I have just been to a prosthetics service company. It runs fitting clinics and builds its own assessment kit. It wants a bionic prosthetic arm for the bench: a right hand on a forearm, standing upright. Patients drive it with their own forearm muscles, through stick-on electrodes, before a socket is made for them. They need 30 a year.

**What it must do**
- Open, make a fist, point, and pinch thumb to index finger. Open to fist in 2 s.
- Hold 0.5 kg in a wrap grip, and keep its grip when the power is cut.
- Run a two-hour session, with the fingers moving a fifth of the time, from a three-cell 11.1 V pack. The clinics have chargers for these.

**Size and mass**
- It should pass for an adult's hand: at most 205 mm from wrist to fingertip and 95 mm across the knuckles.
- At most 600 mm tall with the hand open, for their cupboards, and under 1 kg, because therapists carry it between rooms.

**How it is treated**
- On a table the therapist steadies it. On the training bench it is held by M4 screws from below, and must then take a firm 50 N push on the palm.
- Dry, heated rooms only.
- A technician must be able to take the hand off the forearm with hand tools and no soldering.

**What it connects to**
- Five electrodes with 4 mm studs: two for each of two muscles, and one reference. Their leads end in two 3.5 mm jack plugs, which the therapist plugs in.
- While a patient wears electrodes, nothing may link them to mains equipment. Settings are changed from a computer over USB.

**Money**
They hope for 1,500 euros an arm, parts and work together, with no tooling to pay off. Processes and suppliers are up to us.

# The design

## What the bench asks of the arm

Pointing and pinching mean that the index finger and the thumb move apart from the rest. Three loads matter.

- **Grip:** 0.5 kg slides along the palm with 4.9 N. I assume friction of 0.5 on rubber fingertips and 0.25 on a bare palm, so the fingers must press with 4.9 / 0.75 = 6.5 N.
- **Push:** the wrist seam stands 336 mm over the table and the push lands 50 mm above it. That gives 50 N × 386 mm = 19.3 N m at the bench. Using the full 600 mm would raise it to about 23 N m, so I stop at 520 mm.
- **Own weight:** with the arm lying level, an idle finger must not fall shut.

## Five drives in an 82 mm palm

Motors in the forearm would lighten the hand, but their tendons would cross the wrist and need setting each time the hand comes off. One motor for four fingers cannot point. So each digit gets its own bought linear actuator: 20 mm stroke, 30 N rated, 45 N peak, 15 g. Its lead screw holds a grip without current, and its potentiometer saves sensors in the joints.

A case is 36.5 × 21.5 × 15 mm. Four laid flat take 86 mm, and with walls and the thumb's root beside them the palm would be far broader than an adult's. On edge at 16.5 mm pitch they take 64.5 mm. The thumb's actuator lies across the heel in front of them, which makes the heel about 56 mm thick.

## Pulled shut, sprung open

One tendon passes both joints of a digit, so a finger that meets an object early goes on wrapping round it. A rigid linkage would fix the ratio between the joints. The return could come from soft webs, with hand and fingers in one flexible print. That saves pins and springs, but one web then sets both the axis and the return force. I want the pinch to land pad on pad, so the joints are nylon links on 3 mm steel pins with separate torsion springs.

At a straight knuckle the tendon runs 4.2 mm in front of the axis: 30 N × 4.2 mm = 126 N mm, against 12 N mm from the spring. Half closed, the lever is about 6 mm, so 180 N mm less 20 for the spring leaves 160. At 58 mm from the knuckle that is 2.8 N a finger, or 11 N from four, against the 6.5 N needed. The second joint starts with a 3 mm lever, or 90 N mm, and its load sits much closer.

Bending both joints by 90 degrees shortens the tendon's open spans from 16.1 to 5.7 mm and from 11.8 to 4.1 mm. That is about 18 mm of the 20 mm stroke.

The middle finger's weight pulls its knuckle shut with an estimated 7 N mm, so the 12 N mm spring keeps it open. A 5 N side knock on that fingertip, 90 mm out, puts 41 N on each knuckle lug, or 6 MPa on the nylon.

The tendon is 0.5 mm braided line that breaks above 400 N. It is doubled through the rod's eye, so no knot travels. Its ends are tied behind an M2 screw in the fingertip.

## A thumb that swings, then lifts

The root swings 90 degrees to a stop in the palm. The outer joint bends up to 60 degrees and lifts the pad to the index finger's. The root leads, because its spring holds 17 N mm on a lever of some 6 mm, while the outer one holds 22 N mm on 3.6 mm. The root is rounded and rolls in a close socket, which carries the pin at both ends.

## From the palm down to the bench

The forearm could stand on its own rim, but the electrode plugs have to be reached from below. A bracket therefore holds the rim at least 37 mm off the table. The shell is a 2.5 mm wall. At 237 mm height the push bends it with 50 N × 149 mm, about 1 MPa.

An 8 mm solid deck passes the moment from the shell to the bracket. The bracket is a web with three splayed posts, joined at their heads by a yoke. I estimate that PLA bears about 25 MPa across the print's layers, and I want a margin of two. If a web of 14 × 22 mm took everything, it would see 50 N × 344 mm / 1,130 mm³ = 15 MPa, and 24 from the same push toward the thumb. So the web is 19.7 × 22 mm at its narrowest, and the worse push gives 50 N × 333 mm / 1,420 mm³ = 11.7 MPa. Where it leaves the block at its foot, 17 mm of web would see an estimated 19 MPa; it is 27 mm there, which brings that to 12.

Two bench screws under a small block would take about 600 N from the push, and 900 N from one toward the thumb. That is 7 MPa round an insert, where I estimate that PLA bears 10. The block is therefore 26 × 60 mm and has three screws. Tipping over its thumb-side edge, the worst of them takes 19,300 N mm × 29 / (29² + 2 × 14²) = 450 N, or 3.6 MPa.

## Thirty a year, no moulds

No mould pays at this volume, so the structure is printed.

- **PLA filament** for the forearm shell, bracket, carrier, wrist adapter and back cover. Nylon would serve, but would cost more in the biggest pieces. The shell prints upright on its collar, so its bosses must grow out of the wall. Bracket and carrier are solid.
- **PA12 powder** for the palm, the ten digit links and the actuator tray. It suits turning joints and warm motors. Tendon channels are at least 1.5 mm wide, so that a wire can clear them. Pin holes are reamed to 2.97 mm where the pin is held and drilled to 3.1 mm where a link turns.
- **Ten equal nitrile pads**, laser-cut, two on each tip.
- **Ten springs of three kinds**, wound from music wire.

Actuators, muscle amplifiers, battery, USB isolator, switch and connectors are bought. The control board is a four-layer FR4 board.

## Current, cables and the patient

Each motor is held to 0.21 A. Moving a fifth of the time, five draw 0.21 A on average, and the electronics up to 0.1 A. An 850 mAh pack then lasts 2.7 h.

Battery, fuse, switch and amplifiers sit on the carrier in the forearm. Their harness climbs in slack loops to a nine-way D-sub at the wrist. In the hand, a flat lead joins each actuator to the board. The electrode plugs hang through the deck and are drawn out under the rim.

The charger fits only the battery's own plug, once that is out of the arm's socket, so no conductor joins a charging battery to the patient. A bare USB port would link the patient to a computer on the mains, and an isolator in the cable can be left out. So the isolator is soldered to the control board. IEC 60601-1 asks for 4,000 V and 8 mm between mains and patient; the chip stands 5,000 V, and the board has no copper for 8 mm under it. The computer feeds the chip's outer half, the arm its inner one.

## Building it and opening it again

The carrier goes on the bracket and is fitted out. The shell drops over it and takes four M4 screws from below. The digits are joined with their springs and pinned into the palm. The actuators go in from the back, each with its tendon through the eye; the tendons are set, then tray, board, wrist adapter and cover follow. Three M3 screws hold the hand to the forearm.

Tendons and pads can be changed with the pins in place. The palm's three pins sit in blind holes and are not meant to come out, so a broken first link costs a palm.

## Check against the brief

- **30 a year, no tooling:** met; no piece needs a mould.
- **Hand size:** met, 183 mm long of 205 allowed, and 82 mm across the knuckles of 95.
- **Height:** met, 520 mm of 600.
- **Under 1 kg:** to be weighed. The estimate is 820 g, and the solid bracket and carrier may add 75 g. That leaves 105 g.
- **Fist, point, pinch:** each digit has its own drive. The pinch, at an estimated 3 N, is to be tested.
- **Fist in 2 s:** 20 mm at 13.9 mm/s is 1.4 s without load; to be tested with tendon friction.
- **0.5 kg:** 11 N against 6.5 N on assumed friction; to be tested. The bare nylon palm is the slippery side.
- **Grip without power:** the screw should hold about 25 N; to be tested.
- **Two-hour session on 11.1 V:** 2.7 h by calculation; to be tested. The clinics have yet to be asked whether their chargers fit the pack's two-way plug.
- **50 N push:** to be tested. By the sums, the bracket has a margin of 2.1 and the inserts of its bench screws one of 2.8, with the push toward the thumb as the worst case. Both rest on my estimates of what printed PLA bears. The deck, its M4 screws and the yoke aren't in these sums, and must be worked out before release.
- **Dry rooms:** met; nothing is sealed.
- **Hand off with hand tools:** met, three screws and one plug.
- **Electrodes:** met, 4 mm snaps and two 3.5 mm jacks.
- **Settings over USB:** the cover has an opening for the plug and the board carries the port's isolator; the software is still to be written and tried with a computer.
- **No link to the mains:** met for USB by the isolator's rating, 5,000 V against 4,000. For charging it isn't shown: the battery's wires are tied against the arm's at the deck, so their insulation must be proved for 4,000 V or the wires led apart. Each board is still to be tested at 4,000 V between the USB socket and the muscle amplifiers' sockets.
- **1,500 euros:** not costed; parts and work have to be priced at 30 a year. PLA for the large pieces, equal pads, shared spring types and bought drives serve it.

One more weak spot: the arm's weight lies about 4 mm outside its feet, so it tips over if let go on a table. This stays open: the two post feet nearest the little finger's side must move out past the line of the weight.

design.py (build123d, millimetres) builds the pieces and their assembly, and ends with product, the parts list, where each made piece names the folder of its shop programs. Its other words: bodies: what moves as one, the first standing still; joins: how the copies of a body hold; joints: a tree, each at 0 in the pose drawn; stops: copies that meet at the end of a range; couples: gears, screws, belts and cables; springs: their two ends; cables: drawn only; order: each copy with the way it comes from, and how far; show: about six seconds of the product at work; stands: false if it is held, hung or bolted down; yearly: how many are made in a year; spec: the ratings, loads, sizes and flows of such a product; drives: what moves each axis; tools: tool points with their payload. Part 1 of 3:

FILE: design.py
"""Myoelectric right hand on a printed forearm: five tendon-driven digits on ten sprung joints."""

import math
from collections import namedtuple

from build123d import *


# The hand's sizes are measured from the middle of the wrist seam: z up the hand, x toward the thumb, the palm toward -y.
WRIST_Z = 336  # wrist seam above the table

# --- Skin. Rows: z, x from, x to, y of the palm side, y of the back, fullness in front and behind, y of the widest line
# and, on the palm, the depth of its hollow. All depths along y
WRIST_ROWS = [(-18, -30.5, 33, -24.5, 22, 2.5, 2.7, 0), (-10, -34, 33, -24.5, 22, 2.7, 3.1, 0), (0, -39, 33, -25, 22, 3, 3.6, 0)]
PALM_ROWS = [
    (0, -39, 33, -24, 22, 3, 3.6, 0, 0),
    (4, -41, 33, -27.5, 22, 3.4, 3.6, 0, 0),
    (13, -44, 32.5, -31.5, 22, 4, 3.6, 0, 0),
    (23, -46, 32, -31.5, 22, 4.2, 3.6, 0, 3.2),
    (35, -47.5, 31.5, -31.5, 22, 4.2, 3.6, 0, 4.3),
    (43, -48, 31, -30.7, 22, 4.2, 3.6, 0, 4.7),
    (52, -48, 31, -29, 22, 4, 3.6, 0, 5),
    (63, -47.5, 31, -26.5, 21, 3.9, 3.6, -1, 3.7),
    (70, -47.5, 31.5, -24.7, 19.2, 3.8, 3.6, -2.5, 1.5),
    (76, -48, 32, -22.5, 16.5, 3.7, 3.7, -4, 0),
    (83, -48.5, 32.5, -18, 12.8, 3.8, 3.9, -5, 0),
    (90, -48.5, 33, -12.5, 6.3, 4, 4.4, -4.5, 0),
    (93.5, -48.5, 33, -8.5, 3.4, 4, 4.4, -3, 0),
    (95.5, -48, 32.5, -5, 2.5, 4, 4.4, -1.5, 0),
]
HOLLOW_FLOOR, HOLLOW_RIM = 0.25, 0.8  # the palm's shallow dish, as parts of its width
FOREARM_ROWS = [  # z from the table
    (30, -37.5, 66.5, -42, 42, 2.3, 2.3, 0),
    (52, -38.7, 66.5, -42, 42, 2.3, 2.3, 0),
    (70, -39.7, 66, -42, 42, 2.3, 2.3, 0),
    (88, -40, 64.5, -41.5, 41.5, 2.3, 2.3, 0),
    (124, -38.5, 59.5, -39.5, 39.5, 2.3, 2.3, 0),
    (160, -36, 54, -37, 37, 2.3, 2.3, 0),
    (196, -34, 49, -34, 34, 2.3, 2.3, 0),
    (237, -32.5, 42.5, -30, 30, 2.3, 2.3, 0),
    (280, -32.5, 36, -26.5, 26.5, 2.4, 2.4, 0),
    (318, -33, 33.5, -25.5, 25.5, 2.5, 2.5, 0),
]
SEAM_Z, SEAM_DEEP = 160, 0.35  # a fine seam round the forearm's middle
RIM = [68, 65.5, 55, 45.5, 39.5, 37.5, 38, 41, 45.5, 48.5, 50, 51, 51]  # z of the forearm's lower edge, every 15 degrees from the thumb's side

PIN_D, PIN_TIGHT, PIN_LOOSE = 3, 2.97, 3.1  # ISO 2338 m6: reamed tight in the palm and the tips; the links between are drilled, and turn on it
LUG_R, HINGE_PLAY = 3.2, 0.3  # the link beyond a joint has two lugs, with the spring between them and the other link's ears outside
LIP = 0.1  # half the seam on the back of a straight joint; its faces are the stop against bending backward
LEG_L, LEG_SLOT = 8, 1.5  # a spring's legs lie in a slot of each link, and press on its roof
COIL_GAP, COIL_PLAY = 0.03, 0.3  # between turns; a side, for the coil's growth as it is wound
CHANNEL_D, BELL_R, BELL_D = 1.5, 2.5, 5.2  # tendon channels, and the radius and rim of their bell mouths
BELL_FLAT = 2.1  # a mouth's flat back, in front of its joint's axis

# A tendon is one length of braided polyethylene line that breaks above 400 N, doubled through its rod's eye, so that no knot travels.
# On the digit's back its ends pass either side of a screw and are tied together behind it with a triple surgeon's knot, locked with
# glue. The screw bears the pull in this closed loop; its washer holds the set length while the knot is tied, and keeps the loop down
TENDON_D, TENDON_FLAT = 0.5, 0.4  # one strand, and as the washer presses it
CLAMP_AT, CLAMP_SINK, CLAMP_SEAT_D, CLAMP_EYE = 15.5, 2.4, 5.6, 3.8  # from the joint; the tendon comes up CLAMP_EYE before the screw
CLAMP_D, CLAMP_INSERT_D, CLAMP_WASHER = 2, 3, (2.2, 5, 0.3)
KNOT_AT, KNOT_D, KNOT_ROOM = 3.6, 1.8, 3.4  # behind the screw
# A short strand lies across the knuckles of the ring and little fingers, behind their slanting tendons, and keeps a slack one off the spring.
CROSS_D, CROSS_SPAN, CROSS_AT = 0.8, 11, 4.8  # CROSS_AT: from the axis, on the finger's notch face
CROSS_HOLE = (1.1, 3)  # its ends are glued in with cyanoacrylate

# Music wire, wound tighter as a digit closes, to about half of its strength. coil: mean diameter; sits: the angle of its legs in the
# half-closed hand; wound: how far that is from its free state. An open digit keeps 1.5 times the moment of its own weight or more
Spring = namedtuple("Spring", "wire coil turns sits wound")
KNUCKLE_SPRING, FINGER_SPRING, THUMB_SPRING = Spring(0.7, 4.6, 10, 31, 74), Spring(0.55, 4.7, 7, 31, 70), Spring(0.8, 5.2, 11, 5, 63)

# Hinge: its spring, the thickness of a lug, and its bend in the half-closed hand
Hinge = namedtuple("Hinge", "spring lug bend")
INDEX_HINGES = Hinge(KNUCKLE_SPRING, 2.2, 37), Hinge(FINGER_SPRING, 2.4, 37)
FINGER_HINGES = Hinge(KNUCKLE_SPRING, 2.2, 31), Hinge(FINGER_SPRING, 2.4, 31)
LITTLE_HINGES = Hinge(FINGER_SPRING, 2.4, 31), Hinge(FINGER_SPRING, 1.7, 31)
ROOT_HINGE, THUMB_HINGE = Hinge(THUMB_SPRING, 4, 18), Hinge(THUMB_SPRING, 1.8, 5)
LONG_PIN, RING_PIN, THUMB_PIN, FINGER_PIN, LITTLE_PIN = 40, 36, 18, 14, 12

# Notch: slope of its two faces, and y, z of the throats of the tendon's channels before and beyond it.
Notch = namedtuple("Notch", "near far before beyond")
KNUCKLE = Notch(54, 38, (-4.2, -9.2), (-4.2, 6.9))
MIDDLE_JOINT = Notch(46, 46, (-3, -5.9), (-3, 5.9))
THUMB_ROOT = Notch(0, 0, (-7, -9.2), (-4.4, 7.8))  # it has no V: the mound rolls in a socket
THUMB_JOINT = Notch(31, 31, (-3.6, -5.6), (-3.6, 5.6))

# --- Last phalanges
END_ROWS = [  # along one: width, palm side and back as parts of the full size
    (0, 0.92, 0.74, 0.89), (0.26, 0.92, 0.88, 0.84), (0.57, 0.88, 0.86, 0.76), (0.78, 0.76, 0.74, 0.64), (0.91, 0.58, 0.58, 0.52), (1, 0.37, 0.38, 0.38),
]
THUMB_END_ROWS = [  # its pulp is a broad slope, which faces the index finger's in a pinch
    END_ROWS[0], (0.24, 0.95, 0.98, 0.78), (0.44, 0.93, 1, 0.7), (0.7, 0.82, 0.73, 0.62), (0.9, 0.62, 0.47, 0.52), (1, 0.4, 0.32, 0.38),
]
End = namedtuple("End", "long wide deep rows pulp", defaults=[END_ROWS, 0.58])  # from its crease on; pulp: where its pad lies
FINGER_END, LITTLE_END, THUMB_END = End(21, 16.5, 15.5), End(17, 14, 13.5, END_ROWS, 0.5), End(28, 17.5, 16, THUMB_END_ROWS, 0.7)
END_HOLE = (3, 1.5)  # across and deep

LINK_PAD_T, LINK_PAD_R, LINK_PAD_ARC, LINK_PAD_L = 1.5, 8.5, 60, 8
PROUD, GLUE = 0.4, 0.05  # how far a pad stands out of its seat; its bond line

# --- Digits. Tip: length, width and depth at its joint, y of its back, how far it curves sideways, its fixed bend;
# on_side: its tendon's clamp lies on its side, not on its back.
Tip = namedtuple("Tip", "long wide deep back hook bend end on_side", defaults=[False])
# Two neighbouring knuckles share a pin, which goes in from their edge of the palm. Bar: the knuckle nearer the thumb, the axis's fan
# about z and lean about y, the bar's outer and inner end along that axis, and its pin's length.
Bar = namedtuple("Bar", "at fan lean outer inner pin")
INDEX_BAR, RING_BAR = Bar((24, -2.7, 94.5), 1, -1, 8.8, -35, LONG_PIN), Bar((-21.5, -2.7, 92.5), 6, -7.5, -27.8, 11, RING_PIN)
PIN_SUNK, PIN_OVER, PIN_MOUTH = 0.2, 0.8, 3.8  # a pin of the palm lies under its entry, short of its hole's end, behind a wider mouth
# Finger: its bar and its place on that, length, width and depth of the first link,
# x of the tendon where it leaves the palm and where it enters the finger, x of its actuator, and whether it has a cross strand.
Finger = namedtuple("Finger", "bar along long wide deep tip hinges leaves enters rod_x crossed", defaults=[False])
ROD_PITCH, BAY_X = 16.5, -6.75  # the four finger actuators
ROD_X = [BAY_X + (k - 1.5) * ROD_PITCH for k in range(4)]
FINGERS = {
    "index": Finger(INDEX_BAR, 0, 38.5, 17, 18, Tip(46, 16.5, 15.5, 4.9, -1, 18, FINGER_END), INDEX_HINGES, -5.5, -2, ROD_X[3]),
    "middle": Finger(INDEX_BAR, -23.5, 42.5, 17, 18, Tip(48, 16.5, 15.5, 4.9, 5, 18, FINGER_END), FINGER_HINGES, 1.5, 0, ROD_X[2]),
    "ring": Finger(RING_BAR, 0, 40, 16, 17, Tip(45, 16, 15, 4.9, 4.5, 18, FINGER_END), FINGER_HINGES, -4, -1.5, ROD_X[1], True),
    "little": Finger(RING_BAR, -20.5, 32, 14, 15, Tip(39, 14, 13.5, 4.6, 9, 10, LITTLE_END), LITTLE_HINGES, 5, 1.5, ROD_X[0], True),
}
FINGER_RANGES = (90, 90)  # both bends bring a fingertip to the palm, and take 18 mm of the stroke
FINGER_FULL = (2.3, 2.9)  # fullness of a digit's section on the palm side and on the back
FIRST_ROWS = [(0, 1), (0.2, 1), (0.55, 0.96), (0.85, 1), (1, 1)]  # along a first link: its waist
TIP_ROWS = [(0, 1, 1, 1), (0.37, 0.98, 1, 0.98), (0.78, 0.95, 0.9, 0.93), (1, *END_ROWS[0][1:])]  # up to a tip's crease, as for a last phalanx
TIP_ARC = 8  # a tip's fixed bend lies in this length before its crease
SCOOP_PLAY = 1.3  # the palm's hollow in front of each knuckle
SCOOP_RUN_OUT = {"index": (0, 2.5), "little": (2.5, 4)}

THUMB_AT, THUMB_TILT, THUMB_LEAN = (42, -10.5, 24.5), 8, 28  # root axis; its tilt from z toward the fingers, and toward the back
THUMB_RANGES = (90, 60)
THUMB_OPPOSED = (THUMB_RANGES[0], 17)  # as it stands in a pinch
# The mound's root is rounded about its axis, and rolls in a close socket between the thumb's web and the heel, which hold the pin.
ROOT_ENDS, ROOT_R, ROOT_END_R, ROOT_EAR_R = (-12, 20.5), 6.8, 5.5, 6  # up the axis; its radius in the middle and at the ends; the palm's two ears
ROOT_STOP = 3.4  # the socket's front wall leans so far toward the mound, which lands on it in opposition
THUMB_LEAVES, THUMB_ENTERS = 5, 0  # the tendon's slant across the root
THUMB_DIVES = (-1, 2, 2)  # its way into the mound
THUMB_ROLL = 123  # the outer joint about the thumb's length
THUMB_TIP = Tip(72, 19, 17, 6.2, 16, -21, THUMB_END, True)
# Rows of the thumb's mound, from the root axis: outward, lower and upper edge, y of the palm side, of the back and of the widest line,
# turn upward and forward.
MOUND_ROWS = [
    (0, -19.5, 28, -6.5, 10, 0, 0, 0), (9, -13.5, 24, -6.5, 10.5, 0.5, 1, 3), (18, -6.5, 21, -7, 11, 1.5, 2.5, 9), (25.5, 1.5, 22.5, -7.2, 11.8, 2.3, 4, 16),
]
MOUND_FULL = 2.3
# Rows of the swell that carries the palm's skin out to it: outward, lower and upper edge, y of the palm side and of the back,
# fullness, and how much of the root's lean and tilt it has.
THENAR_ROWS = [
    (-30, -17, 28, -13, 18, 2.6, 0),
    (-22, -20.5, 34, -18.5, 20, 2.9, 0.05),
    (-15, -22, 37, -17, 20, 2.8, 0.3),
    (-9, -22.5, 34.5, -11.5, 15.5, 2.3, 0.8),
    (-4.5, -21.5, 30.5, -7.2, 11.5, 2.1, 1),
    (0, -19.5, 29, -6.5, 10, 2.3, 1),
    (4, -17, 27, -6.5, 10, 2.3, 1),
    (8, -14, 24.5, -6.5, 10, 2.3, 1),
]

# --- Actuators: PQ12, 12 V, 63:1, with potentiometer. Origin at the rear eye, z along the rod, the motor toward +y
CASE_L, CASE_W, CASE_T = 36.5, 21.5, 15
CASE_Z = 2.5  # rear eye to case
EYE_D, EYES, STROKE = 3, 42, 20
ROD_W, ROD_L, LUG_T = 6, 38, 5
VOLTS = 11.1
PULL_RATED, PULL_PEAK, ROD_SPEED = 30, 45, 15 * VOLTS / 12  # the speed is without load
PLAY, PRINT_PLAY = 0.2, 0.3  # a side: round a bought unit in a printed pocket, and between two prints
PINCH = 0.04
ROD_Y, EYE_Z = -2.5, 6  # line of the finger rods; their rear eyes
THUMB_EYE = (-36, -17.7, 22.5)
SLOT_W, SLOT_H, NOSE_ROOM = 7.5, 9, 2.5  # the way of a rod with a strand on each side; ahead of its nose, where they close up to the bell mouth
SLOT_END = EYE_Z + EYES + STROKE + ROD_W / 2 + NOSE_ROOM
BAY_FLOOR, BAY_TOP = ROD_Y - CASE_T / 2 - PLAY, ROD_Y - CASE_T / 2 + CASE_W + PLAY
BAY_W = 3 * ROD_PITCH + CASE_T + 2 * PLAY
BAY_Z = EYE_Z + CASE_Z + CASE_L / 2
PALM_POCKET = (-19.5, 48, 68)  # it lightens the palm in front of the rods, and empties through their slots: y of its floor, z from, z to
RECESS_END = 76  # the back of the palm is open up to here
LEAD_AT, LEAD_W, LEAD_GAP = CASE_W - CASE_T / 2 - 2.8, 7, 0.8  # a flat lead leaves its case's front so far from the rod; the room that it takes

# --- Fasteners
CLEAR_D, HEAD_SEAT_D, SINK_D = 3.4, 6.2, 6.9  # for M3
INSERT_D, INSERT_L, INSERT_HOLE = 4, 4, 5.5  # an insert is drawn at its hole's size, without its knurl
GRIP = 4  # what an M3 x 8 passes before its insert
M4_CLEAR_D, M4_INSERT_D, M4_INSERT_L, M4_INSERT_HOLE, M4_WASHER = 4.5, 5, 8, 9.5, (4.3, 9, 0.8)

# --- Tray and control board
TRAY_T, TRAY_TOP, RIB_T, RIB_H = 2.4, 56, 1.1, 16
STAND_OFF, STAND_OFF_D = 1.2, 7  # the part of the tray's thickness that is air under the board
BOARD_W, BOARD_H, BOARD_T, BOARD_R = 56, 62, 1.6, 3
BOARD_Y = BAY_TOP + TRAY_T
BOARD_FACE = BOARD_Y + BOARD_T
BOARD_HOLE_D = 3.2
BOARD_SCREWS = [(BAY_X + side * ROD_PITCH, z) for z in (4, 49.5) for side in (-1, 1)]
LEAD_PITCH = 13.4
LEAD_X = [BAY_X + (k - 1.5) * LEAD_PITCH for k in range(4)]  # sockets of the fingers' flat leads, on the top edge
USB_Z = 18  # socket on the little finger's edge
ISOLATOR_X, ISOLATOR_BODY, ISOLATOR_LEADS = -20, (7.5, 12.8, 2.6), (10.3, 0.4, 0.3)  # further in than the USB socket; it bridges 8 mm of board without copper
POWER_X, MUSCLE_X = -14.7, (-5.6, 2)  # sockets on the lower edge
POWER_SOCKET, SIGNAL_SOCKET = (7.9, 6, 5.5), (5, 4.25, 2.9)  # JST PH, two ways; JST SH, three ways
SOCKET_WALL, SOCKET_IN, PLUG_OUT = 0.6, 1, 2.5
BUTTON_AT, LAMP_AT = (11, 23), (8.5, 12.5)  # x, z

# --- Back cover
COVER_GAP, COVER_T = 0.4, 2.1
COVER_TOP, COVER_R, COVER_EDGE_X, COVER_EDGE_Y = 79, 15, 33.5, 13
SKIRT_Y, SKIRT_Z = -2, (54, 64)  # on the little finger's side it reaches round the palm, and sweeps back between these heights
COVER_SCREWS = [(BAY_X - ROD_PITCH, 70.5), (BAY_X + ROD_PITCH, 70.5)]  # x, z
COVER_WRIST_SCREW = (15, 19.5, -10)  # its seat on the wrist adapter
COVER_SIDE_SCREW = (-44.7, 4, 23)  # its seat on the palm
BOSS_D = 8.6
USB_WINDOW, USB_FLOOR = 12, BOARD_FACE - 3.4  # for the largest body of a USB Micro-B plug, 10.6 x 8.5
BUTTON_HOLE_D, PIPE_D, PIPE_L = 4.4, 3, 7
GUARD_D, GUARD_OVER, GUARD_DEEP = 10, 0.7, 1.8  # a rim round the button, which stands over it
VENTS, VENT_PITCH, VENT, VENT_Z = 7, 5, (16, 1.8), 50  # over the motor bridges

# --- Wrist
WRIST_SCREWS = [(BAY_X, 5), (-13, -11.5), (13, -11.5)]
WRIST_PEGS, PEG_D, PEG_L = [(-17, -1), (17, -1)], 4, 3
SPIGOT_L, SPIGOT_WALL, SPIGOT_RIB = 18, 3, (8, 6)
WINDOW = (-21, 8, 10, -4.5)  # the harness's way out of the hand: x from, x to, y from, z of its eaves
COUPLER_AT, COUPLER_POST = (0, -5, -22), 5.4  # the socket that takes the forearm's harness, on two posts
SUB_D_PITCH, SUB_D_FLANGE, SUB_D_BODY, SUB_D_SHELL = 25, (30.8, 12.5, 1), (19.2, 10.8), (16.9, 8.3, 6)  # D-sub, 9 ways, IEC 60807-3
COLLAR_Z = FOREARM_ROWS[-1][0] - 10  # three screws through the forearm's collar

# --- Forearm and what it holds
SHELL_T = 2.5
DECK_Z, DECK_T, DECK_PLAY = 72, 8, 2  # printed solid: it passes the arm's whole moment from the shell's bosses to the bracket's legs
DECK_TOP = DECK_Z + DECK_T
DECK_SCREWS = [(-5, -30), (-23, 19), (49, 19), (49, -19)]
DECK_BOSS_R, DECK_BOSS_H, DECK_BOSS_RUN = 7.5, 10, 26
DECK_SLOT = (-12, -9, 12, 16)  # for the battery's lead and its plug: x, y, width, depth
ANCHOR, ANCHOR_Y = (6, 4, 9), DECK_SLOT[1] - DECK_SLOT[3] / 2  # the post that the wires are tied to there
BLADE_X, BLADE_Y, BLADE_W, BLADE_T, BLADE_H = 14, 2, 58, 4, 76
BATTERY = (31, 22, 62)  # three lithium polymer cells, 850 mAh
FENCE_T, FENCE_H = 2, 20
TIE_W, TIE_T, TIE_Z = 3.6, 1.2, (116, 132)
AMP_W, AMP_T, AMP_POST, AMP_Z, AMP_PITCH, AMP_HOLE = 25.4, 1.6, 3.6, 97, 29, 10
PILOT = (1.7, 5.4)  # blind, so that no screw point can reach the battery
JACK_Y = 4.1  # axis of an amplifier's jack over its underside
JACK_PLUG_D, JACK_PLUG_L, JACK_HOLE_D = 7, 22, 9  # the plugs hang through the deck, and are drawn from under the rim
TRIMMER_AT, TRIMMER_HOLE_D = (-8.5, 6), 5  # a screwdriver reaches each gain trimmer through the shell's back
FUSE_AT, FUSE_D, FUSE_L = (-24.5, 1), 12, 32
FUSE_NUT_AF, FUSE_NUT_T = 14, 3  # it lies in a pocket of the deck
SWITCH_AT, SWITCH_PANEL, SWITCH_WINDOW = (22.5, 30, 122), 1.8, (19, 25)  # on the carrier, sunk behind a window in the shell's back
UPSTAND_W, UPSTAND_TOP, UPSTAND_WEB_Z = 19, 135, 112
CHARGE_AT, CHARGE_SOCKET, CHARGE_OUT = (-24, -10, 42.5), (11, 14, 6.5), 10  # the battery's white plug and its socket hang under the rim
SLACK_AT, SLACK_Z = (8, -2), (172, 196)  # the harness lies in loops here, so that the carrier can be drawn out

# --- Base bracket
FOOT = (53, 83, -33, 33, 5.5)  # under the block: x from, x to, y from, y to, thickness
POSTS = [(20, -28), (31.5, -25), (20, 22.5)]  # their heads; the third stands behind the first
POST_FEET = [(17.5, -33), (37.5, -29), (17.5, 33)]  # they are splayed, and stand on the table
POST_D, POST_FOOT_D, POST_TAPER = 11, 7.5, 26
POST_RINGS, POST_RING_DEEP = (6.5, 14.5), 0.7
YOKE_W, YOKE_T, YOKE_AT = 7, 16, (41, -7)  # it ties the posts' heads to each other and to the web, inside the shell
HAUNCH_Z, HAUNCH_R = 40, 20  # a haunch under the yoke meets the web at this height, and blends into it; the electrode plugs' side stays free
WEB = [(44, 0), (68, 0), (74.5, DECK_Z), (70.5, DECK_Z), (64, 57), (60, 53), (59, DECK_Z), (39, DECK_Z)]  # x, z of the web with its tab
WEB_W, WEB_SCREW = 22, (47, 0)
LEGS = [*POSTS, WEB_SCREW]  # each has an insert for the deck
BENCH_SCREWS = [(51, 0), (66, -23), (66, 23)]  # inserts in the sole, for M4 screws from under the bench
BLOCK = (54, 80, -30, 30, 19)  # x from, x to, y from, y to, top
BLOCK_STUD = (58.5, 13.5)

# --- Electrodes, where they stick on the wearer's upright forearm: a pair on its inner side, the reference at the elbow, a pair on its outer side.
# Colour, place, how far it faces from -y toward +x, and the turn of its lead from straight down. The wearer isn't drawn
ELECTRODES = [
    ("Blue", (-192, 16, 106), 55, -15),
    ("Red", (-189, 18, 71), 45, 20),
    ("Black", (-241, 0, 30), -5, 30),
    ("Red", (-276, 52, 136), -105, -60),
    ("Blue", (-282, 46, 104), -100, -130),
]
PAD_D, PAD_T, STUD_D, STUD_H = 24, 1, 4, 3.5
SNAP_D, SNAP_H, SNAP_TAIL = 16, 6, 21
LEAD_D, LEAD_SLEEVE_D, WIRE_D, SIGNAL_D, FLAT_T = 1.8, 5, 1.5, 2.4, 0.3

# --- Bought switches
ROCKER_L, ROCKER_W, ROCKER_RIM, ROCKER_CUT, ROCKER_DEPTH, ROCKER_TILT = 15, 10.5, 1.5, (13.5, 8.5), 10.5, 11
ROCKER_TABS, ROCKER_TAB = (0, 5), (0.5, 2.8, 6)
TACT_W, TACT_BODY, TACT_H, TACT_D, TACT_SPAN, TACT_PITCH = 6, 3.5, 9.5, 3.5, 9, 4.5

UP = (Align.CENTER, Align.CENTER, Align.MIN)
DOWN = (Align.CENTER, Align.CENTER, Align.MAX)


# ---------------------------------------------------------------- sections, notches and tendon ways


def oval(x0, x1, y0, y1, front, back, mid=None, hollow=0.0, count=24):
    """A section from x0 to x1 and y0 to y1, widest at y = mid. front, back: 2 is an ellipse, 4 nearly square."""
    mid, points = (y0 + y1) / 2 if mid is None else mid, []
    for k in range(count):
        u, v = -math.sin(math.tau * k / count), math.cos(math.tau * k / count)
        full, depth = (back, y1 - mid) if v > 0 else (front, mid - y0)
        r = (abs(u) ** full + abs(v) ** full) ** (-1 / full)
        bank = min(max((abs(r * u) - HOLLOW_FLOOR) / (HOLLOW_RIM - HOLLOW_FLOOR), 0), 1)
        dip = hollow * math.cos(math.pi / 2 * bank) ** 2 if v < 0 else 0
        points.append(Vector((x0 + x1) / 2 + (x1 - x0) / 2 * r * u, mid + depth * r * v + dip))
    return Face(Wire(Edge.make_spline(points, periodic=True, parameters=list(range(count + 1)))))


def even(rows, count, weight=1.0):
    """Rows at even steps, on curves that pass through the given ones and never overshoot them."""
    steps = [math.hypot(b[0] - a[0], weight * max(abs(v - u) for u, v in zip(a[1:5], b[1:5]))) for a, b in zip(rows, rows[1:])]
    rates = [[(v - u) / h for u, v in zip(a, b)] for a, b, h in zip(rows, rows[1:], steps)]
    slopes = [rates[0], *([2 * p * q / (p + q) if p * q > 0 else 0 for p, q in zip(a, b)] for a, b in zip(rates, rates[1:])), rates[-1]]
    out = []
    for i in range(count):
        s, k = i * sum(steps) / (count - 1), 0
        while k < len(steps) - 1 and s > steps[k]:
            s, k = s - steps[k], k + 1
        t, h = s / steps[k], steps[k]
        ends = zip(rows[k], rows[k + 1], slopes[k], slopes[k + 1])
        out.append([(1 + 2 * t) * (1 - t) ** 2 * a + t * (1 - t) ** 2 * h * p + t * t * (3 - 2 * t) * b + t * t * (t - 1) * h * q for a, b, p, q in ends])
    return out


def grown(row, by):
    """A row's section, larger all round."""
    z, x0, x1, y0, y1, *form = row
    return Pos(0, 0, z) * oval(x0 - by, x1 + by, y0 - by, y1 + by, *form)


def sections(rows, count, by=0.0):
    return [grown(row, by) for row in even(rows, count)]


def between(rows, part):
    """A row's values, on the straight line between the two rows about that place."""
    a, b = next(pair for pair in zip(rows, rows[1:]) if part <= pair[1][0])
    return [u + (v - u) * (part - a[0]) / (b[0] - a[0]) for u, v in zip(a[1:], b[1:])]


def coil_pitch(spring):
    return spring.wire + COIL_GAP


def coil_span(spring):
    """From the middle of one leg to that of the other."""
    return coil_pitch(spring) * (spring.turns + spring.sits / 360)


def lane(spring):
    """Half the room between a joint's lugs."""
    return (coil_span(spring) + spring.wire) / 2 + COIL_PLAY


def lugs(hinge):
    """Half the width over a joint's lugs."""
    return lane(hinge.spring) + hinge.lug


def notch(hinge, slope, side, far=24, wide=32):
    """What a joint takes off the link beyond it (side 1), which keeps two lugs, or before it (-1), which keeps two ears outside them:
    a seam on the back, half a V on the palm side, and room for the spring and for the other link's rounds."""
    corners = [(far, LIP), (0, LIP), (-far, notch_edge(slope, far)), (-far, -far), (far, -far)]
    inside, outside = lane(hinge.spring), lugs(hinge)
    rooms = [(-wide, -outside), (-inside, inside), (outside, wide)] if side > 0 else [(-outside - HINGE_PLAY, outside + HINGE_PLAY)]
    with BuildPart() as cut:
        with BuildSketch(Plane.YZ):
            Polygon(*[(y, side * z) for y, z in corners[::side]], align=None)
            Circle(LUG_R, mode=Mode.SUBTRACT)
        extrude(amount=wide, both=True)
        for start, end in rooms:
            with BuildSketch(Plane.YZ.offset(start)):
                Circle(LUG_R + HINGE_PLAY)
            extrude(amount=end - start)
    return cut.part


def leg_slot(hinge, side):
    """The slot of a spring's leg, in the link beyond its joint (side 1) or before it (-1)."""
    spring = hinge.spring
    with BuildPart() as slot:
        with Locations(Rot(spring.sits - hinge.bend if side > 0 else 0, 0, 0) * Pos(0, (spring.coil + spring.wire) / 2, 0)):
            Box(2 * lane(spring), LEG_SLOT, LEG_L + 1, align=(Align.CENTER, Align.MAX, Align.MIN if side > 0 else Align.MAX))
    return slot.part


def pin_hole(across, start=-32, end=32):
    """Along a joint's axis."""
    with BuildPart() as hole:
        with BuildSketch(Plane.YZ.offset(start)):
            Circle(across / 2)
        extrude(amount=end - start)
    return hole.part


def notch_edge(slope, depth):
    """How far along the link a notch's face reaches, so far in front of the axis."""
    return LIP + depth * math.tan(math.radians(slope))


def throat(joint, side, x=0.0):
    """Where the tendon's channel begins to flare toward a notch, in the joint's frame."""
    return Vector(x, *(joint.beyond if side > 0 else joint.before))


def at(frame, point):
    return (frame * Pos(Vector(point))).position


def way(frame, direction=(0, 0, 1)):
    return (at(frame, direction) - frame.position).normalized()


def seat(point, outward, x_dir=None):
    """A frame on a face, z pointing out of it."""
    return Plane(point, x_dir=x_dir, z_dir=outward).location


def channel(a, b, before=BELL_R + 2, after=BELL_R + 2):
    """A tendon channel from a to b. As far as it runs on past an end, it opens into a bell mouth."""
    long = (b - a).length
    with BuildPart() as hole:
        with BuildSketch(Plane.XZ):
            with Locations((0, -before)):
                Rectangle(BELL_D / 2, before + long + after, align=(Align.MIN, Align.MIN))
            with Locations((CHANNEL_D / 2 + BELL_R, long / 2)):
                SlotCenterToCenter(long, 2 * BELL_R, rotation=90, mode=Mode.SUBTRACT)
        revolve(axis=Axis.Z)
    return seat(a, b - a, Vector(0, 1, 0).cross(b - a)) * hole.part


def flat_backed(hole, joint=Location()):
    """A channel whose mouths are flat at the back, where no tendon lies, so that a wall stays under the spring's slot."""
    with BuildPart() as rest:
        add(hole)
        split(bisect_by=Plane(joint * seat((0, -BELL_FLAT, 0), (0, -1, 0))), keep=Keep.TOP)
    return rest.part


def bar_frame(bar):
    return Pos(bar.at) * Rot(0, 0, bar.fan) * Rot(0, bar.lean, 0)


def bar_pin(bar):
    """Where a bar's pin lies: the origin at its outer end, z into the palm."""
    inward = math.copysign(1, bar.inner)
    return bar_frame(bar) * seat((bar.outer + inward * PIN_SUNK, 0, 0), (inward, 0, 0), (0, 1, 0))


def knuckle(finger):
    """A knuckle's frame on the palm: x its axis, z along the straight finger."""
    return bar_frame(finger.bar) * Pos(finger.along, 0, 0)


def crease(tip):
    return tip.long - tip.end.long


def along_tip(tip, s):
    """The frame of a fingertip's section, s from its joint, up to its crease; beyond that it runs straight."""
    start, radius = crease(tip) - TIP_ARC, TIP_ARC / math.radians(tip.bend)
    turn, curve = max(s - start, 0) / radius, tip.hook / (crease(tip) * (tip.long + tip.end.long))
    y, z = tip.back - tip.deep / 2 - radius * (1 - math.cos(turn)), min(s, start) + radius * math.sin(turn)
    return Pos(curve * s**2, y, z) * Rot(math.degrees(turn), math.degrees(math.atan(2 * curve * s)), 0)


def tip_section(size, wide, front, back, onward):
    """A section of a tip; its back grows rounder toward the end."""
    full = FINGER_FULL[1] + (FINGER_FULL[0] - FINGER_FULL[1]) * onward
    return oval(-wide * size.wide / 2, wide * size.wide / 2, -front * size.deep / 2, back * size.deep / 2, FINGER_FULL[0], full, 0)


def first_size(finger, part, waist):
    """Width and depth of a first link."""
    return [waist * (a + (b - a) * part) for a, b in ((finger.wide, finger.tip.wide), (finger.deep, finger.tip.deep))]


def pad_frame(front, middle):
    """Where a pad lies, about that place along a link; front gives the middle of the palm side at a place."""
    a, b = (front(middle + side * LINK_PAD_L / 2) for side in (-1, 1))
    return seat((a + b) / 2, b - a, Vector(0, 1, 0).cross(b - a)) * Pos(0, LINK_PAD_R - PROUD, 0)


def tip_pads(tip, joint):
    """One before the crease, and one on the pulp."""
    def front(s):
        return at(along_tip(tip, s), (0, -between(TIP_ROWS, s / crease(tip))[1] * tip.deep / 2, 0))

    def pulp(s):
        return Vector(0, -between(even(tip.end.rows, 30, 0.4), s / tip.end.long)[1] * tip.end.deep / 2, s)

    middle = (notch_edge(joint.far, tip.deep - tip.back) + crease(tip)) / 2
    return pad_frame(front, middle), along_tip(tip, crease(tip)) * pad_frame(pulp, tip.end.pulp * tip.end.long)


def clamp_seat(tip):
    """The floor under a tendon's washer; its y points toward the joint."""
    wide, _, back = between(TIP_ROWS, CLAMP_AT / crease(tip))
    turn, across = (90, wide * tip.wide) if tip.on_side else (0, back * tip.deep)
    return along_tip(tip, CLAMP_AT) * Rot(0, 0, turn) * Pos(0, across / 2 - CLAMP_SINK, 0) * Rot(-90, 0, 0)


def along_mound(row):
    """The frame of a section of the thumb's mound, from the root axis, whose x points down."""
    out, low, high, _, _, mid, turn, forward = row
    return Pos(-(low + high) / 2, mid, out) * Rot(0, -turn, 0) * Rot(forward, 0, 0)


def mound_section(row, on=0.0, by=0.0):
    """A section of the mound, or the same so much further on, or larger all round."""
    _, low, high, y0, y1, mid, *_ = row
    half = (high - low) / 2 + by
    return along_mound(row) * Pos(0, 0, on) * oval(-half, half, y0 - mid - by, y1 - mid + by, MOUND_FULL, MOUND_FULL, 0)


def root_frame(part=1.0):
    return Pos(THUMB_AT) * Rot(-part * THUMB_LEAN, 0, 0) * Rot(0, 90 - part * THUMB_TILT, 0)


def thenar_section(row):
    out, low, high, y0, y1, full, part = row
    return root_frame(part) * Pos(0, 0, out) * oval(-high, -low, y0, y1, full, full, 0)


ROOT = root_frame()
ROOT_COIL = Pos(lugs(ROOT_HINGE) - ROOT_ENDS[1], 0, 0)  # its spring lies above the tendon, in a pocket that opens only to the palm
OUTER = along_mound(MOUND_ROWS[-1]) * Rot(0, 0, -THUMB_ROLL) * Pos(0, THUMB_TIP.deep / 2 - THUMB_TIP.back, 0)
X, Y, Z = Vector(1, 0, 0), Vector(0, 1, 0), Vector(0, 0, 1)
ROOT_ENTRY = ROOT * seat(((LONG_PIN - sum(ROOT_ENDS)) / 2, 0, 0), -X, Y)  # its pin goes in from below
PALM_PINS = [(bar_pin(INDEX_BAR), INDEX_BAR.pin), (bar_pin(RING_BAR), RING_BAR.pin), (ROOT_ENTRY, LONG_PIN)]
CROSS_SEAT = Pos(0, 0, LIP) * Rot(180 - KNUCKLE.far, 0, 0) * Pos(0, CROSS_AT, 0)


def palm_way(finger):
    """From the end of a rod's slot, on the side that the tendon makes for, to the knuckle."""
    end = at(knuckle(finger), throat(KNUCKLE, -1, finger.leaves))
    return Vector((3 * finger.rod_x + end.X) / 4, (3 * ROD_Y + end.Y) / 4, SLOT_END + BELL_R), end


def palm_thumb_way():
    """In line with the thumb's rod."""
    end = at(ROOT, throat(THUMB_ROOT, -1, THUMB_LEAVES))
    return end - X * 0.3, end


def first_way(finger):
    return throat(KNUCKLE, 1, finger.enters), throat(MIDDLE_JOINT, -1) + Z * finger.long


def mound_way():
    """In through the mound's palm side, and in a curve to the outer joint: its two throats, then its direction at each."""
    return throat(THUMB_ROOT, 1, THUMB_ENTERS), at(OUTER, throat(THUMB_JOINT, -1)), Vector(THUMB_DIVES).normalized(), way(OUTER, (0, -1, 3))


def mound_curve():
    start, end, into, out = mound_way()
    return Edge.make_spline([start, end], [into, out])


def tip_way(tip, joint):
    """Under the spring's slot, then up to the clamp."""
    start = throat(joint, 1)
    return start, start + Z, at(clamp_seat(tip), (0, CLAMP_EYE, 0))


THUMB_NOSE = THUMB_EYE[0] + EYES + STROKE + ROD_W / 2  # with the rod right out
THUMB_FRONT, THUMB_LEAD_Z = THUMB_EYE[0] + CASE_Z + CASE_L, THUMB_EYE[2] + LEAD_AT  # where its flat lead leaves the case


# ---------------------------------------------------------------- the hand


def scoop(finger, left, right):
    """The hollow that a finger folds into, run out so much further to its left and right."""
    wide, floor = finger.wide + 2 * SCOOP_PLAY, finger.deep - finger.tip.back + SCOOP_PLAY
    with BuildPart() as hollow:
        with BuildSketch(Plane.XZ):
            with Locations(((right - left) / 2, -floor)):
                RectangleRounded(wide + left + right, 50, wide / 2 - 1, align=(Align.CENTER, Align.MIN))
        extrude(amount=23, both=True)
        add(notch(finger.hinges[0], KNUCKLE.near, -1), mode=Mode.INTERSECT)
    return hollow.part


def root_profile(play=0.0):
    """Half the outline of the mound's root, on the palm side of its axis."""
    left, right = -ROOT_ENDS[1] - play, -ROOT_ENDS[0] + play
    with BuildSketch() as profile:
        with BuildLine():
            arc = ThreePointArc((left, -ROOT_END_R - play), ((left + right) / 2, -ROOT_R - play), (right, -ROOT_END_R - play))
            Polyline(arc @ 1, (right, 0), (left, 0), arc @ 0)
        make_face()
    return profile.face()


def past_root(outline, play=0.0):
    """That outline, drawn out along the root's axis past both of its ends."""
    with BuildPart() as ends:
        for side, end in zip((-1, 1), ROOT_ENDS):
            extrude(Plane.YZ.offset(-end - side * play) * Face(outline), amount=15, dir=-X * side)
    return ends.part


def root_socket():
    """The room that the mound's root rolls in; its front wall is the stop in opposition, and its back edge that of the open thumb."""
    closed = Rot(THUMB_RANGES[0] - ROOT_STOP, 0, 0)
    with BuildPart() as room:
        revolve(closed * root_profile(HINGE_PLAY), Axis.X, 180)
        extrude(closed * root_profile(HINGE_PLAY), 30, dir=way(closed))
        with Locations((0, 0, -LIP)):
            Box(80, 80, 20, align=UP)
        add(past_root(Wire.make_circle(ROOT_EAR_R), HINGE_PLAY), mode=Mode.SUBTRACT)  # the ears
    return room.part


def knuckle_bar(bar):
    """The round that the ears of two knuckles are cut from."""
    with BuildPart() as ears:
        with BuildSketch(Plane.YZ.offset(bar.outer)):
            Circle(LUG_R + HINGE_PLAY / 2)
        extrude(amount=bar.inner - bar.outer)
        chamfer(ears.edges().filter_by(GeomType.CIRCLE), 0.5)
    return ears.part


def thumb_funnel():
    """Room for the nose of the thumb's rod, which leads both strands on to the bell mouth."""
    nose, mouth = Vector(THUMB_NOSE, *THUMB_EYE[1:]), palm_thumb_way()[0] - X * (BELL_R - 0.5)
    steps = [(nose - X * ROD_W / 2, SLOT_W - 0.1, SLOT_H - 0.1, 0.8), (nose + X, ROD_W, SLOT_H - 0.4, 2), (mouth, BELL_D - 2, BELL_D - 1, 1.5)]
    with BuildPart() as funnel:
        for middle, *size in steps:
            with BuildSketch(Plane(middle, x_dir=BACK, z_dir=X)):
                RectangleRounded(*size)
        loft(ruled=True)
    return funnel.part


def make_palm():
    with BuildPart() as palm:
        loft([Pos(0, 0, z) * oval(*form, count=48) for z, *form in even(PALM_ROWS, 26)])
        loft([thenar_section(row) for row in even(THENAR_ROWS, 12)])
        for bar in (INDEX_BAR, RING_BAR):
            add(bar_frame(bar) * knuckle_bar(bar))
        add(ROOT * root_socket(), mode=Mode.SUBTRACT)
        add(ROOT * ROOT_COIL * leg_slot(ROOT_HINGE, -1), mode=Mode.SUBTRACT)
        for name, finger in FINGERS.items():
            add(knuckle(finger) * scoop(finger, *SCOOP_RUN_OUT.get(name, (0, 0))), mode=Mode.SUBTRACT)
            add(knuckle(finger) * leg_slot(finger.hinges[0], -1), mode=Mode.SUBTRACT)
            add(channel(*palm_way(finger)), mode=Mode.SUBTRACT)
            if finger.crossed:  # room for the cross strand of a closed finger
                with Locations(knuckle(finger) * Rot(FINGER_RANGES[0], 0, 0) * CROSS_SEAT * Pos(0, -CROSS_D / 2, 0)):
                    Box(CROSS_SPAN + CROSS_HOLE[0], 2 * CROSS_HOLE[0], 2 * CROSS_HOLE[0], mode=Mode.SUBTRACT)
        add(channel(*palm_thumb_way(), before=BELL_R + 0.5), mode=Mode.SUBTRACT)
        for place, long in PALM_PINS:
            with Locations(place * Pos(0, 0, -PIN_SUNK)):
                Cylinder(PIN_TIGHT / 2, long + PIN_SUNK + PIN_OVER, align=UP, mode=Mode.SUBTRACT)
                Cylinder(PIN_MOUTH / 2, 6, align=DOWN, mode=Mode.SUBTRACT)

        # the open back, the bay of the finger actuators and the ways of their lugs and rods
        with BuildSketch(Plane.XZ.offset(-BAY_TOP)):
            with Locations((BAY_X + BAY_W / 2, RECESS_END)):
                RectangleRounded(BAY_W, 2 * RECESS_END, 5, align=(Align.MAX, Align.MAX))
            with Locations((BAY_X, SKIRT_Z[0] - 4)):
                Rectangle(BAY_W, RECESS_END, align=(Align.MAX, Align.MAX))
        extrude(amount=-20, mode=Mode.SUBTRACT)
        with BuildSketch(Plane.XZ.offset(-BAY_FLOOR)):
            with Locations((BAY_X, BAY_Z)):
                Rectangle(BAY_W, CASE_L + 2 * PLAY)
        extrude(amount=-30, mode=Mode.SUBTRACT)
        with BuildSketch(Plane.XZ.offset(SLOT_H / 2 - ROD_Y)):
            with Locations(*[(x, SLOT_END) for x in ROD_X]):
                RectangleRounded(SLOT_W, SLOT_END - BAY_Z, 2, align=(Align.CENTER, Align.MAX))
        extrude(amount=-30, mode=Mode.SUBTRACT)
        with BuildSketch(Plane.XZ.offset(LUG_T / 2 + 2 * PLAY - ROD_Y)):
            with Locations(*[(x, EYE_Z + 2) for x in ROD_X]):
                SlotCenterToCenter(4, ROD_W + 2 * PLAY, rotation=90)
        extrude(amount=-30, mode=Mode.SUBTRACT)

        y, z0, z1 = PALM_POCKET
        with BuildSketch(Plane.XZ.offset(-y)):
            with Locations((BAY_X, (z0 + z1) / 2)):
                RectangleRounded(3 * ROD_PITCH + SLOT_W - 2, z1 - z0, 5)
        extrude(amount=y - ROD_Y + ROD_W / 2, mode=Mode.SUBTRACT)

        # the thumb's actuator lies across the heel, in front of the others
        x, y, z = THUMB_EYE
        with BuildSketch(Plane.XZ.offset(CASE_T / 2 + PLAY - y)):
            with Locations((x + CASE_Z + CASE_L / 2, z + (CASE_W - CASE_T) / 2)):
                Rectangle(CASE_L + 2 * PLAY, CASE_W + 2 * PLAY)
        extrude(amount=-CASE_T - 1, mode=Mode.SUBTRACT)
        with BuildSketch(Plane.XZ.offset(SLOT_W / 2 - y)):
            with Locations((BAY_X - BAY_W / 2, z)):
                Rectangle(ROD_W + 1, LUG_T + 2 * PLAY, align=(Align.MIN, Align.CENTER))
            with Locations((THUMB_NOSE - ROD_W / 2 + PLAY, z)):
                Rectangle(STROKE + SLOT_W, SLOT_H, align=(Align.MAX, Align.CENTER))
        extrude(amount=-45, mode=Mode.SUBTRACT)
        add(thumb_funnel(), mode=Mode.SUBTRACT)

        # the way of its flat lead: a slit in the wall that takes the pull, room for a quarter twist, and a groove up the bay's side
        wall, side = THUMB_FRONT + PLAY + 5, BAY_X + BAY_W / 2
        with BuildSketch(Plane.XZ.offset(LEAD_W / 2 - y)):
            with Locations((THUMB_FRONT, THUMB_LEAD_Z)):
                Rectangle(wall - THUMB_FRONT, 2 * LEAD_GAP, align=(Align.MIN, Align.CENTER))
            with Locations((wall, THUMB_LEAD_Z)):
                Rectangle(side - 3 - wall, LEAD_W, align=(Align.MIN, Align.CENTER))
        extrude(amount=-CASE_T, mode=Mode.SUBTRACT)
        with Locations((side + LEAD_GAP, BAY_FLOOR - 3, THUMB_LEAD_Z)):
            Box(6, 40, LEAD_W, align=(Align.MAX, Align.MIN, Align.CENTER), mode=Mode.SUBTRACT)

        # seat of the cover's side screw, inserts, and the pegs that locate the wrist adapter
        x, y, z = COVER_SIDE_SCREW
        with Locations((x, SKIRT_Y - COVER_GAP, z)):
            Box(6, 20, BOSS_D + 2 * COVER_GAP, align=(Align.MAX, Align.MIN, Align.CENTER), mode=Mode.SUBTRACT)
        with Locations(*PALM_INSERTS):
            Cylinder(INSERT_D / 2, INSERT_HOLE + 0.5, align=DOWN, mode=Mode.SUBTRACT)
        with Locations(*WRIST_PEGS):
            Cylinder(PEG_D / 2, PEG_L, align=DOWN)
        chamfer(palm.edges().group_by(Axis.Z)[0], 0.5)
    return palm.part


def link_pad(play=0.0, over=0.0):
    """A strip of rubber sheet, laid round a link's palm side; with play and over, the seat for it."""
    inner = LINK_PAD_R - LINK_PAD_T - (GLUE if play else 0)
    arc = LINK_PAD_ARC + 2 * math.degrees(play / inner)
    with BuildPart() as pad:
        with BuildSketch(Plane.YZ.rotated((0, 0, -arc / 2))):
            with Locations((-inner, 0)):
                Rectangle(LINK_PAD_R + over - inner, LINK_PAD_L + 2 * play, align=(Align.MAX, Align.CENTER))
        revolve(axis=Axis.Z, revolution_arc=arc)
    return pad.part


def make_short_pad():
    return link_pad()


def first_link(finger):
    """From the knuckle to the middle joint."""
    with BuildPart() as link:
        slices = []
        over = (LUG_R + 2) / finger.long
        for part, waist in [(-over, 1), *even(FIRST_ROWS, 7), (1 + over, 1)]:
            wide, deep = first_size(finger, part, waist)
            slices.append(Pos(0, 0, part * finger.long) * oval(-wide / 2, wide / 2, finger.tip.back - deep, finger.tip.back, *FINGER_FULL))
        loft(slices)
        for z, hinge, slope, side in zip((0, finger.long), finger.hinges, (KNUCKLE.far, MIDDLE_JOINT.near), (1, -1)):
            for cut in (notch(hinge, slope, side), leg_slot(hinge, side), pin_hole(PIN_LOOSE)):
                add(Pos(0, 0, z) * cut, mode=Mode.SUBTRACT)
        add(flat_backed(channel(*first_way(finger))), mode=Mode.SUBTRACT)
        if finger.crossed:
            with Locations(CROSS_SEAT), GridLocations(CROSS_SPAN, 0, 2, 1):
                Hole(CROSS_HOLE[0] / 2, CROSS_HOLE[1])
    return link.part

def tip_link(tip, joint, hinge):
    """The last two phalanges as one, with a crease and a fixed bend between them."""
    last = along_tip(tip, crease(tip))
    with BuildPart() as link:
        slices = [Pos(0, 0, -LUG_R - 0.5) * along_tip(tip, 0) * tip_section(tip, *TIP_ROWS[0][1:], 0)]
        for part, *form in even(TIP_ROWS, 9, 0.4):
            size = End(*(a + (b - a) * part for a, b in zip(tip[:3], tip.end)))
            slices.append(along_tip(tip, part * crease(tip)) * tip_section(size, *form, part / 2))
        for part, *form in even(tip.end.rows, 10, 0.4)[1:]:
            slices.append(last * Pos(0, 0, part * tip.end.long) * tip_section(tip.end, *form, (1 + part) / 2))
        loft(slices)
        with Locations(last * Pos(0, 0, tip.end.long)):
            Hole(END_HOLE[0] / 2, END_HOLE[1])
        for cut in (notch(hinge, joint.far, 1), leg_slot(hinge, 1), pin_hole(PIN_TIGHT)):
            add(cut, mode=Mode.SUBTRACT)
        for place in tip_pads(tip, joint):
            add(place * link_pad(PLAY, 2), mode=Mode.SUBTRACT)

        start, bend, end = tip_way(tip, joint)
        add(flat_backed(channel(start, bend, after=0)), mode=Mode.SUBTRACT)
        with BuildLine() as rise:
            TangentArc(bend - Z * 0.2, end + way(clamp_seat(tip)) * TENDON_D, tangent=Z)
        with BuildSketch(Plane(rise.line @ 0, z_dir=Z)):
            Circle(CHANNEL_D / 2 + 0.1)
        sweep(path=rise.line, mode=Mode.SUBTRACT)
        with BuildSketch(Plane(clamp_seat(tip))):  # the washer's seat, between the tendon's eye and the room for its knot
            Circle(CLAMP_SEAT_D / 2)
            with Locations((0, (CLAMP_EYE - KNOT_AT) / 2)):
                SlotCenterToCenter(CLAMP_EYE + KNOT_AT, KNOT_ROOM, rotation=90)
        extrude(amount=2 * CLAMP_SINK, mode=Mode.SUBTRACT)
        with Locations(clamp_seat(tip)):
            Cylinder(CLAMP_INSERT_D / 2, INSERT_L + 1, align=DOWN, mode=Mode.SUBTRACT)
    return link.part


def finger_tip(finger):
    return tip_link(finger.tip, MIDDLE_JOINT, finger.hinges[1])


def make_index_phalanx():
    return first_link(FINGERS["index"])


def make_middle_phalanx():
    return first_link(FINGERS["middle"])


def make_ring_phalanx():
    return first_link(FINGERS["ring"])


def make_little_phalanx():
    return first_link(FINGERS["little"])


def make_index_tip():
    return finger_tip(FINGERS["index"])


def make_middle_tip():
    return finger_tip(FINGERS["middle"])


def make_ring_tip():
    return finger_tip(FINGERS["ring"])


def make_little_tip():
    return finger_tip(FINGERS["little"])


def make_thumb_tip():
    return tip_link(THUMB_TIP, THUMB_JOINT, THUMB_HINGE)


def make_thumb_mound():
    spring, (start, end, into, out) = ROOT_HINGE.spring, mound_way()
    with BuildPart() as rounding:
        with Locations((0, 0, LIP)):
            Box(80, 80, 20, align=DOWN)
        revolve(Rot(-90, 0, 0) * root_profile(), Axis.X, mode=Mode.SUBTRACT)
        add(past_root(Wire.make_rect(40, 2 * (ROOT_EAR_R + HINGE_PLAY))))  # room for the palm's ears
    with BuildPart() as mound:
        root = [mound_section(MOUND_ROWS[0], -k * (ROOT_R + 1) / 2) for k in (2, 1)]
        loft([*root, *map(mound_section, even(MOUND_ROWS, 8)), mound_section(MOUND_ROWS[-1], LUG_R + 0.5)])
        add(rounding.part, mode=Mode.SUBTRACT)
        for cut in (notch(THUMB_HINGE, THUMB_JOINT.near, -1), leg_slot(THUMB_HINGE, -1), pin_hole(PIN_LOOSE, -14, 14)):
            add(OUTER * cut, mode=Mode.SUBTRACT)
        add(pin_hole(PIN_LOOSE), mode=Mode.SUBTRACT)

        # the spring's pocket, the slot of one leg, and the slit that the other swings in
        with BuildSketch(Plane.YZ.offset(ROOT_COIL.position.X)):
            with Locations(Rot(), Rot(0, 0, spring.sits - ROOT_HINGE.bend)), Locations((0, -LEG_L / 2)):
                SlotCenterToCenter(LEG_L, 2 * (LUG_R + HINGE_PLAY), rotation=90)
        extrude(amount=lane(spring), both=True, mode=Mode.SUBTRACT)
        add(ROOT_COIL * leg_slot(ROOT_HINGE, 1), mode=Mode.SUBTRACT)
        with Locations(ROOT_COIL * Pos(-lane(spring), 0, LEG_SLOT - (spring.coil + spring.wire) / 2)):
            Box(LEG_SLOT + COIL_PLAY, LEG_L, LEG_L, align=(Align.MIN, Align.MAX, Align.MAX), mode=Mode.SUBTRACT)

        add(channel(start, start + into * 0.3, after=0), mode=Mode.SUBTRACT)
        add(channel(end - out * 0.3, end, before=0), mode=Mode.SUBTRACT)
        with BuildSketch(Plane(start, z_dir=into)):
            Circle(CHANNEL_D / 2 + 0.1)
        sweep(path=mound_curve(), mode=Mode.SUBTRACT)
    return mound.part


def leg_tips(spring):
    """The ends of a spring's legs, in its joint's frame."""
    half, r = coil_span(spring) / 2, spring.coil / 2
    return Vector(-half, r, -LEG_L), at(Rot(spring.sits, 0, 0), (half, r, LEG_L))


def torsion_spring(spring):
    """Right-handed, with straight legs, as it sits on its pin."""
    near, far = leg_tips(spring)
    with BuildPart() as wire:
        coil = Plane.YZ.offset(near.X) * Edge.make_helix(coil_pitch(spring), coil_span(spring), spring.coil / 2)
        with BuildSketch(Plane(coil @ 0, z_dir=coil % 0)):
            Circle(spring.wire / 2)
        sweep(path=coil, is_frenet=True)
        for end, tip in zip(wire.faces().filter_by(GeomType.PLANE).sort_by(Axis.X), (near, far)):
            extrude(end, amount=LEG_L, dir=(tip - end.center()).normalized())
    return wire.part


def make_knuckle_spring():
    return torsion_spring(KNUCKLE_SPRING)


def make_finger_spring():
    return torsion_spring(FINGER_SPRING)


def make_thumb_spring():
    return torsion_spring(THUMB_SPRING)


def make_actuator_tray():
    """Shuts the actuators in their bay, parts them by its ribs and carries the board on four stand-offs. z points into the palm."""
    screws = [(x - BAY_X, z) for x, z in BOARD_SCREWS]
    with BuildPart() as tray:
        with BuildSketch(Plane.XY.offset(STAND_OFF)):
            with Locations((0, (EYE_Z + 1 + TRAY_TOP) / 2)):
                RectangleRounded(BAY_W - 2 * PLAY - 0.4, TRAY_TOP - EYE_Z - 1, 3)
            with Locations((0, EYE_Z + PLAY)):
                RectangleRounded(2 * ROD_PITCH + 12, 2 * EYE_Z, 3)
            with Locations((0, BAY_Z)), GridLocations(ROD_PITCH, 0, 4, 1):
                SlotOverall(CASE_L - 12, 7, rotation=90, mode=Mode.SUBTRACT)  # air for the motors
            with Locations((ROD_X[0] - BAY_X, USB_Z)):
                Rectangle(CASE_T, USB_WINDOW, align=(Align.MAX, Align.CENTER), mode=Mode.SUBTRACT)  # for the USB plug
        extrude(amount=TRAY_T - STAND_OFF)
        with Locations(*screws):
            Cylinder(STAND_OFF_D / 2, STAND_OFF, align=UP)
            Hole(CLEAR_D / 2)
        with Locations((0, BAY_Z, TRAY_T)), GridLocations(ROD_PITCH, 0, 3, 1):
            Box(RIB_T, CASE_L - 0.4, RIB_H, align=UP)
        chamfer(tray.edges().filter_by(Axis.X).group_by(Axis.Z)[-1], 1)
    return tray.part


def on_board(x, z):
    """A place in the hand as the board's own x and y."""
    return BAY_X - x, z - BOARD_H / 2


def make_control_board():
    with BuildPart() as board:
        with BuildSketch():
            RectangleRounded(BOARD_W, BOARD_H, BOARD_R)
            with Locations(*[on_board(x, z) for x, z in BOARD_SCREWS]):
                Circle(BOARD_HOLE_D / 2, mode=Mode.SUBTRACT)
        extrude(amount=BOARD_T)
    return board.part


def make_back_cover():
    rows = [(z, x0, x1, -30, y1, max(front, back), back, mid) for z, x0, x1, _, y1, front, back, mid, *_ in WRIST_ROWS[:-1] + PALM_ROWS[:-3]]
    with BuildPart() as room:
        loft(sections(rows, 16, COVER_GAP))
        with Locations(*COVER_SEATS[:-1]):
            Cylinder(BOSS_D / 2, 14, align=UP, mode=Mode.SUBTRACT)
        x, y, z = COVER_SIDE_SCREW
        with Locations((x, y - 3, z)):
            Box(6, 16, BOSS_D, align=(Align.MAX, Align.CENTER, Align.CENTER), mode=Mode.SUBTRACT)
    with BuildPart() as cover:
        loft(sections(rows, 16, COVER_GAP + COVER_T))
        with Locations(COVER_SEATS[-1] * Pos(0, 0, GRIP)):
            Cylinder(HEAD_SEAT_D / 2 + 0.4, 2.5, align=DOWN)
        guard = seat((BUTTON_AT[0], BOARD_FACE + TACT_H + GUARD_OVER, BUTTON_AT[1]), BACK)
        with Locations(guard):
            Cone(GUARD_D / 2 + 4, GUARD_D / 2 + 1, 3.5, align=DOWN)
            Cone(GUARD_D / 2 - 1.5, GUARD_D / 2, GUARD_DEEP, align=DOWN, mode=Mode.SUBTRACT)
        add(room.part, mode=Mode.SUBTRACT)
        with BuildSketch(Plane.XZ):  # outline, seen from behind
            with Locations((BAY_X - 1, COVER_TOP)):
                RectangleRounded(88, 140, COVER_R, align=(Align.CENTER, Align.MAX))
            with Locations((0, rows[0][0] + LIP)):
                Rectangle(140, 60, align=(Align.CENTER, Align.MAX), mode=Mode.SUBTRACT)
        extrude(amount=40, both=True, mode=Mode.INTERSECT)
        with Locations((0, SKIRT_Y, 30)):
            Box(140, 40, 140, align=(Align.CENTER, Align.MAX, Align.CENTER), mode=Mode.SUBTRACT)
        with BuildSketch(Plane.YZ.offset(BAY_X - BAY_W / 2 + 6)):  # the skirt's sweep
            Polygon((2 * SKIRT_Y - COVER_EDGE_Y, 2 * SKIRT_Z[0] - SKIRT_Z[1]), (COVER_EDGE_Y, SKIRT_Z[1]), (COVER_EDGE_Y, 90), (2 * SKIRT_Y - COVER_EDGE_Y, 90), align=None)
            fillet(vertices().group_by(Axis.X)[-1].sort_by(Axis.Y)[0], 10)
        extrude(amount=-30, mode=Mode.SUBTRACT)
        with Locations((BAY_X + BAY_W / 2 - 6, COVER_EDGE_Y, 30)):
            Box(30, 30, 120, align=(Align.MIN, Align.MAX, Align.CENTER), mode=Mode.SUBTRACT)
        with Locations((COVER_EDGE_X, 0, 30)):
            Box(30, 60, 120, align=(Align.MIN, Align.CENTER, Align.CENTER), mode=Mode.SUBTRACT)
        with Locations(*COVER_SEATS):
            Cylinder(CLEAR_D / 2, 2 * GRIP + 1, mode=Mode.SUBTRACT)
        with Locations(*[seat * Pos(0, 0, GRIP) for seat in COVER_SEATS]):
            Cylinder(HEAD_SEAT_D / 2, 14, align=UP, mode=Mode.SUBTRACT)
        with BuildSketch(Plane.XZ.offset(-BOARD_FACE)):
            with Locations(BUTTON_AT):
                Circle(BUTTON_HOLE_D / 2)
            with Locations(LAMP_AT):
                Circle((PIPE_D + PLAY) / 2)
            with Locations((BAY_X, VENT_Z)), GridLocations(VENT_PITCH, 0, VENTS, 1):
                SlotOverall(*VENT, rotation=90)
        extrude(amount=-15, mode=Mode.SUBTRACT)
        with BuildSketch(Plane.YZ.offset(BAY_X - BOARD_W / 2)):  # a notch in the corner for the USB plug
            with Locations((USB_FLOOR, USB_Z)):
                RectangleRounded(20, USB_WINDOW, 1.5, align=(Align.MIN, Align.CENTER))
        extrude(amount=-20, mode=Mode.SUBTRACT)
    return cover.part
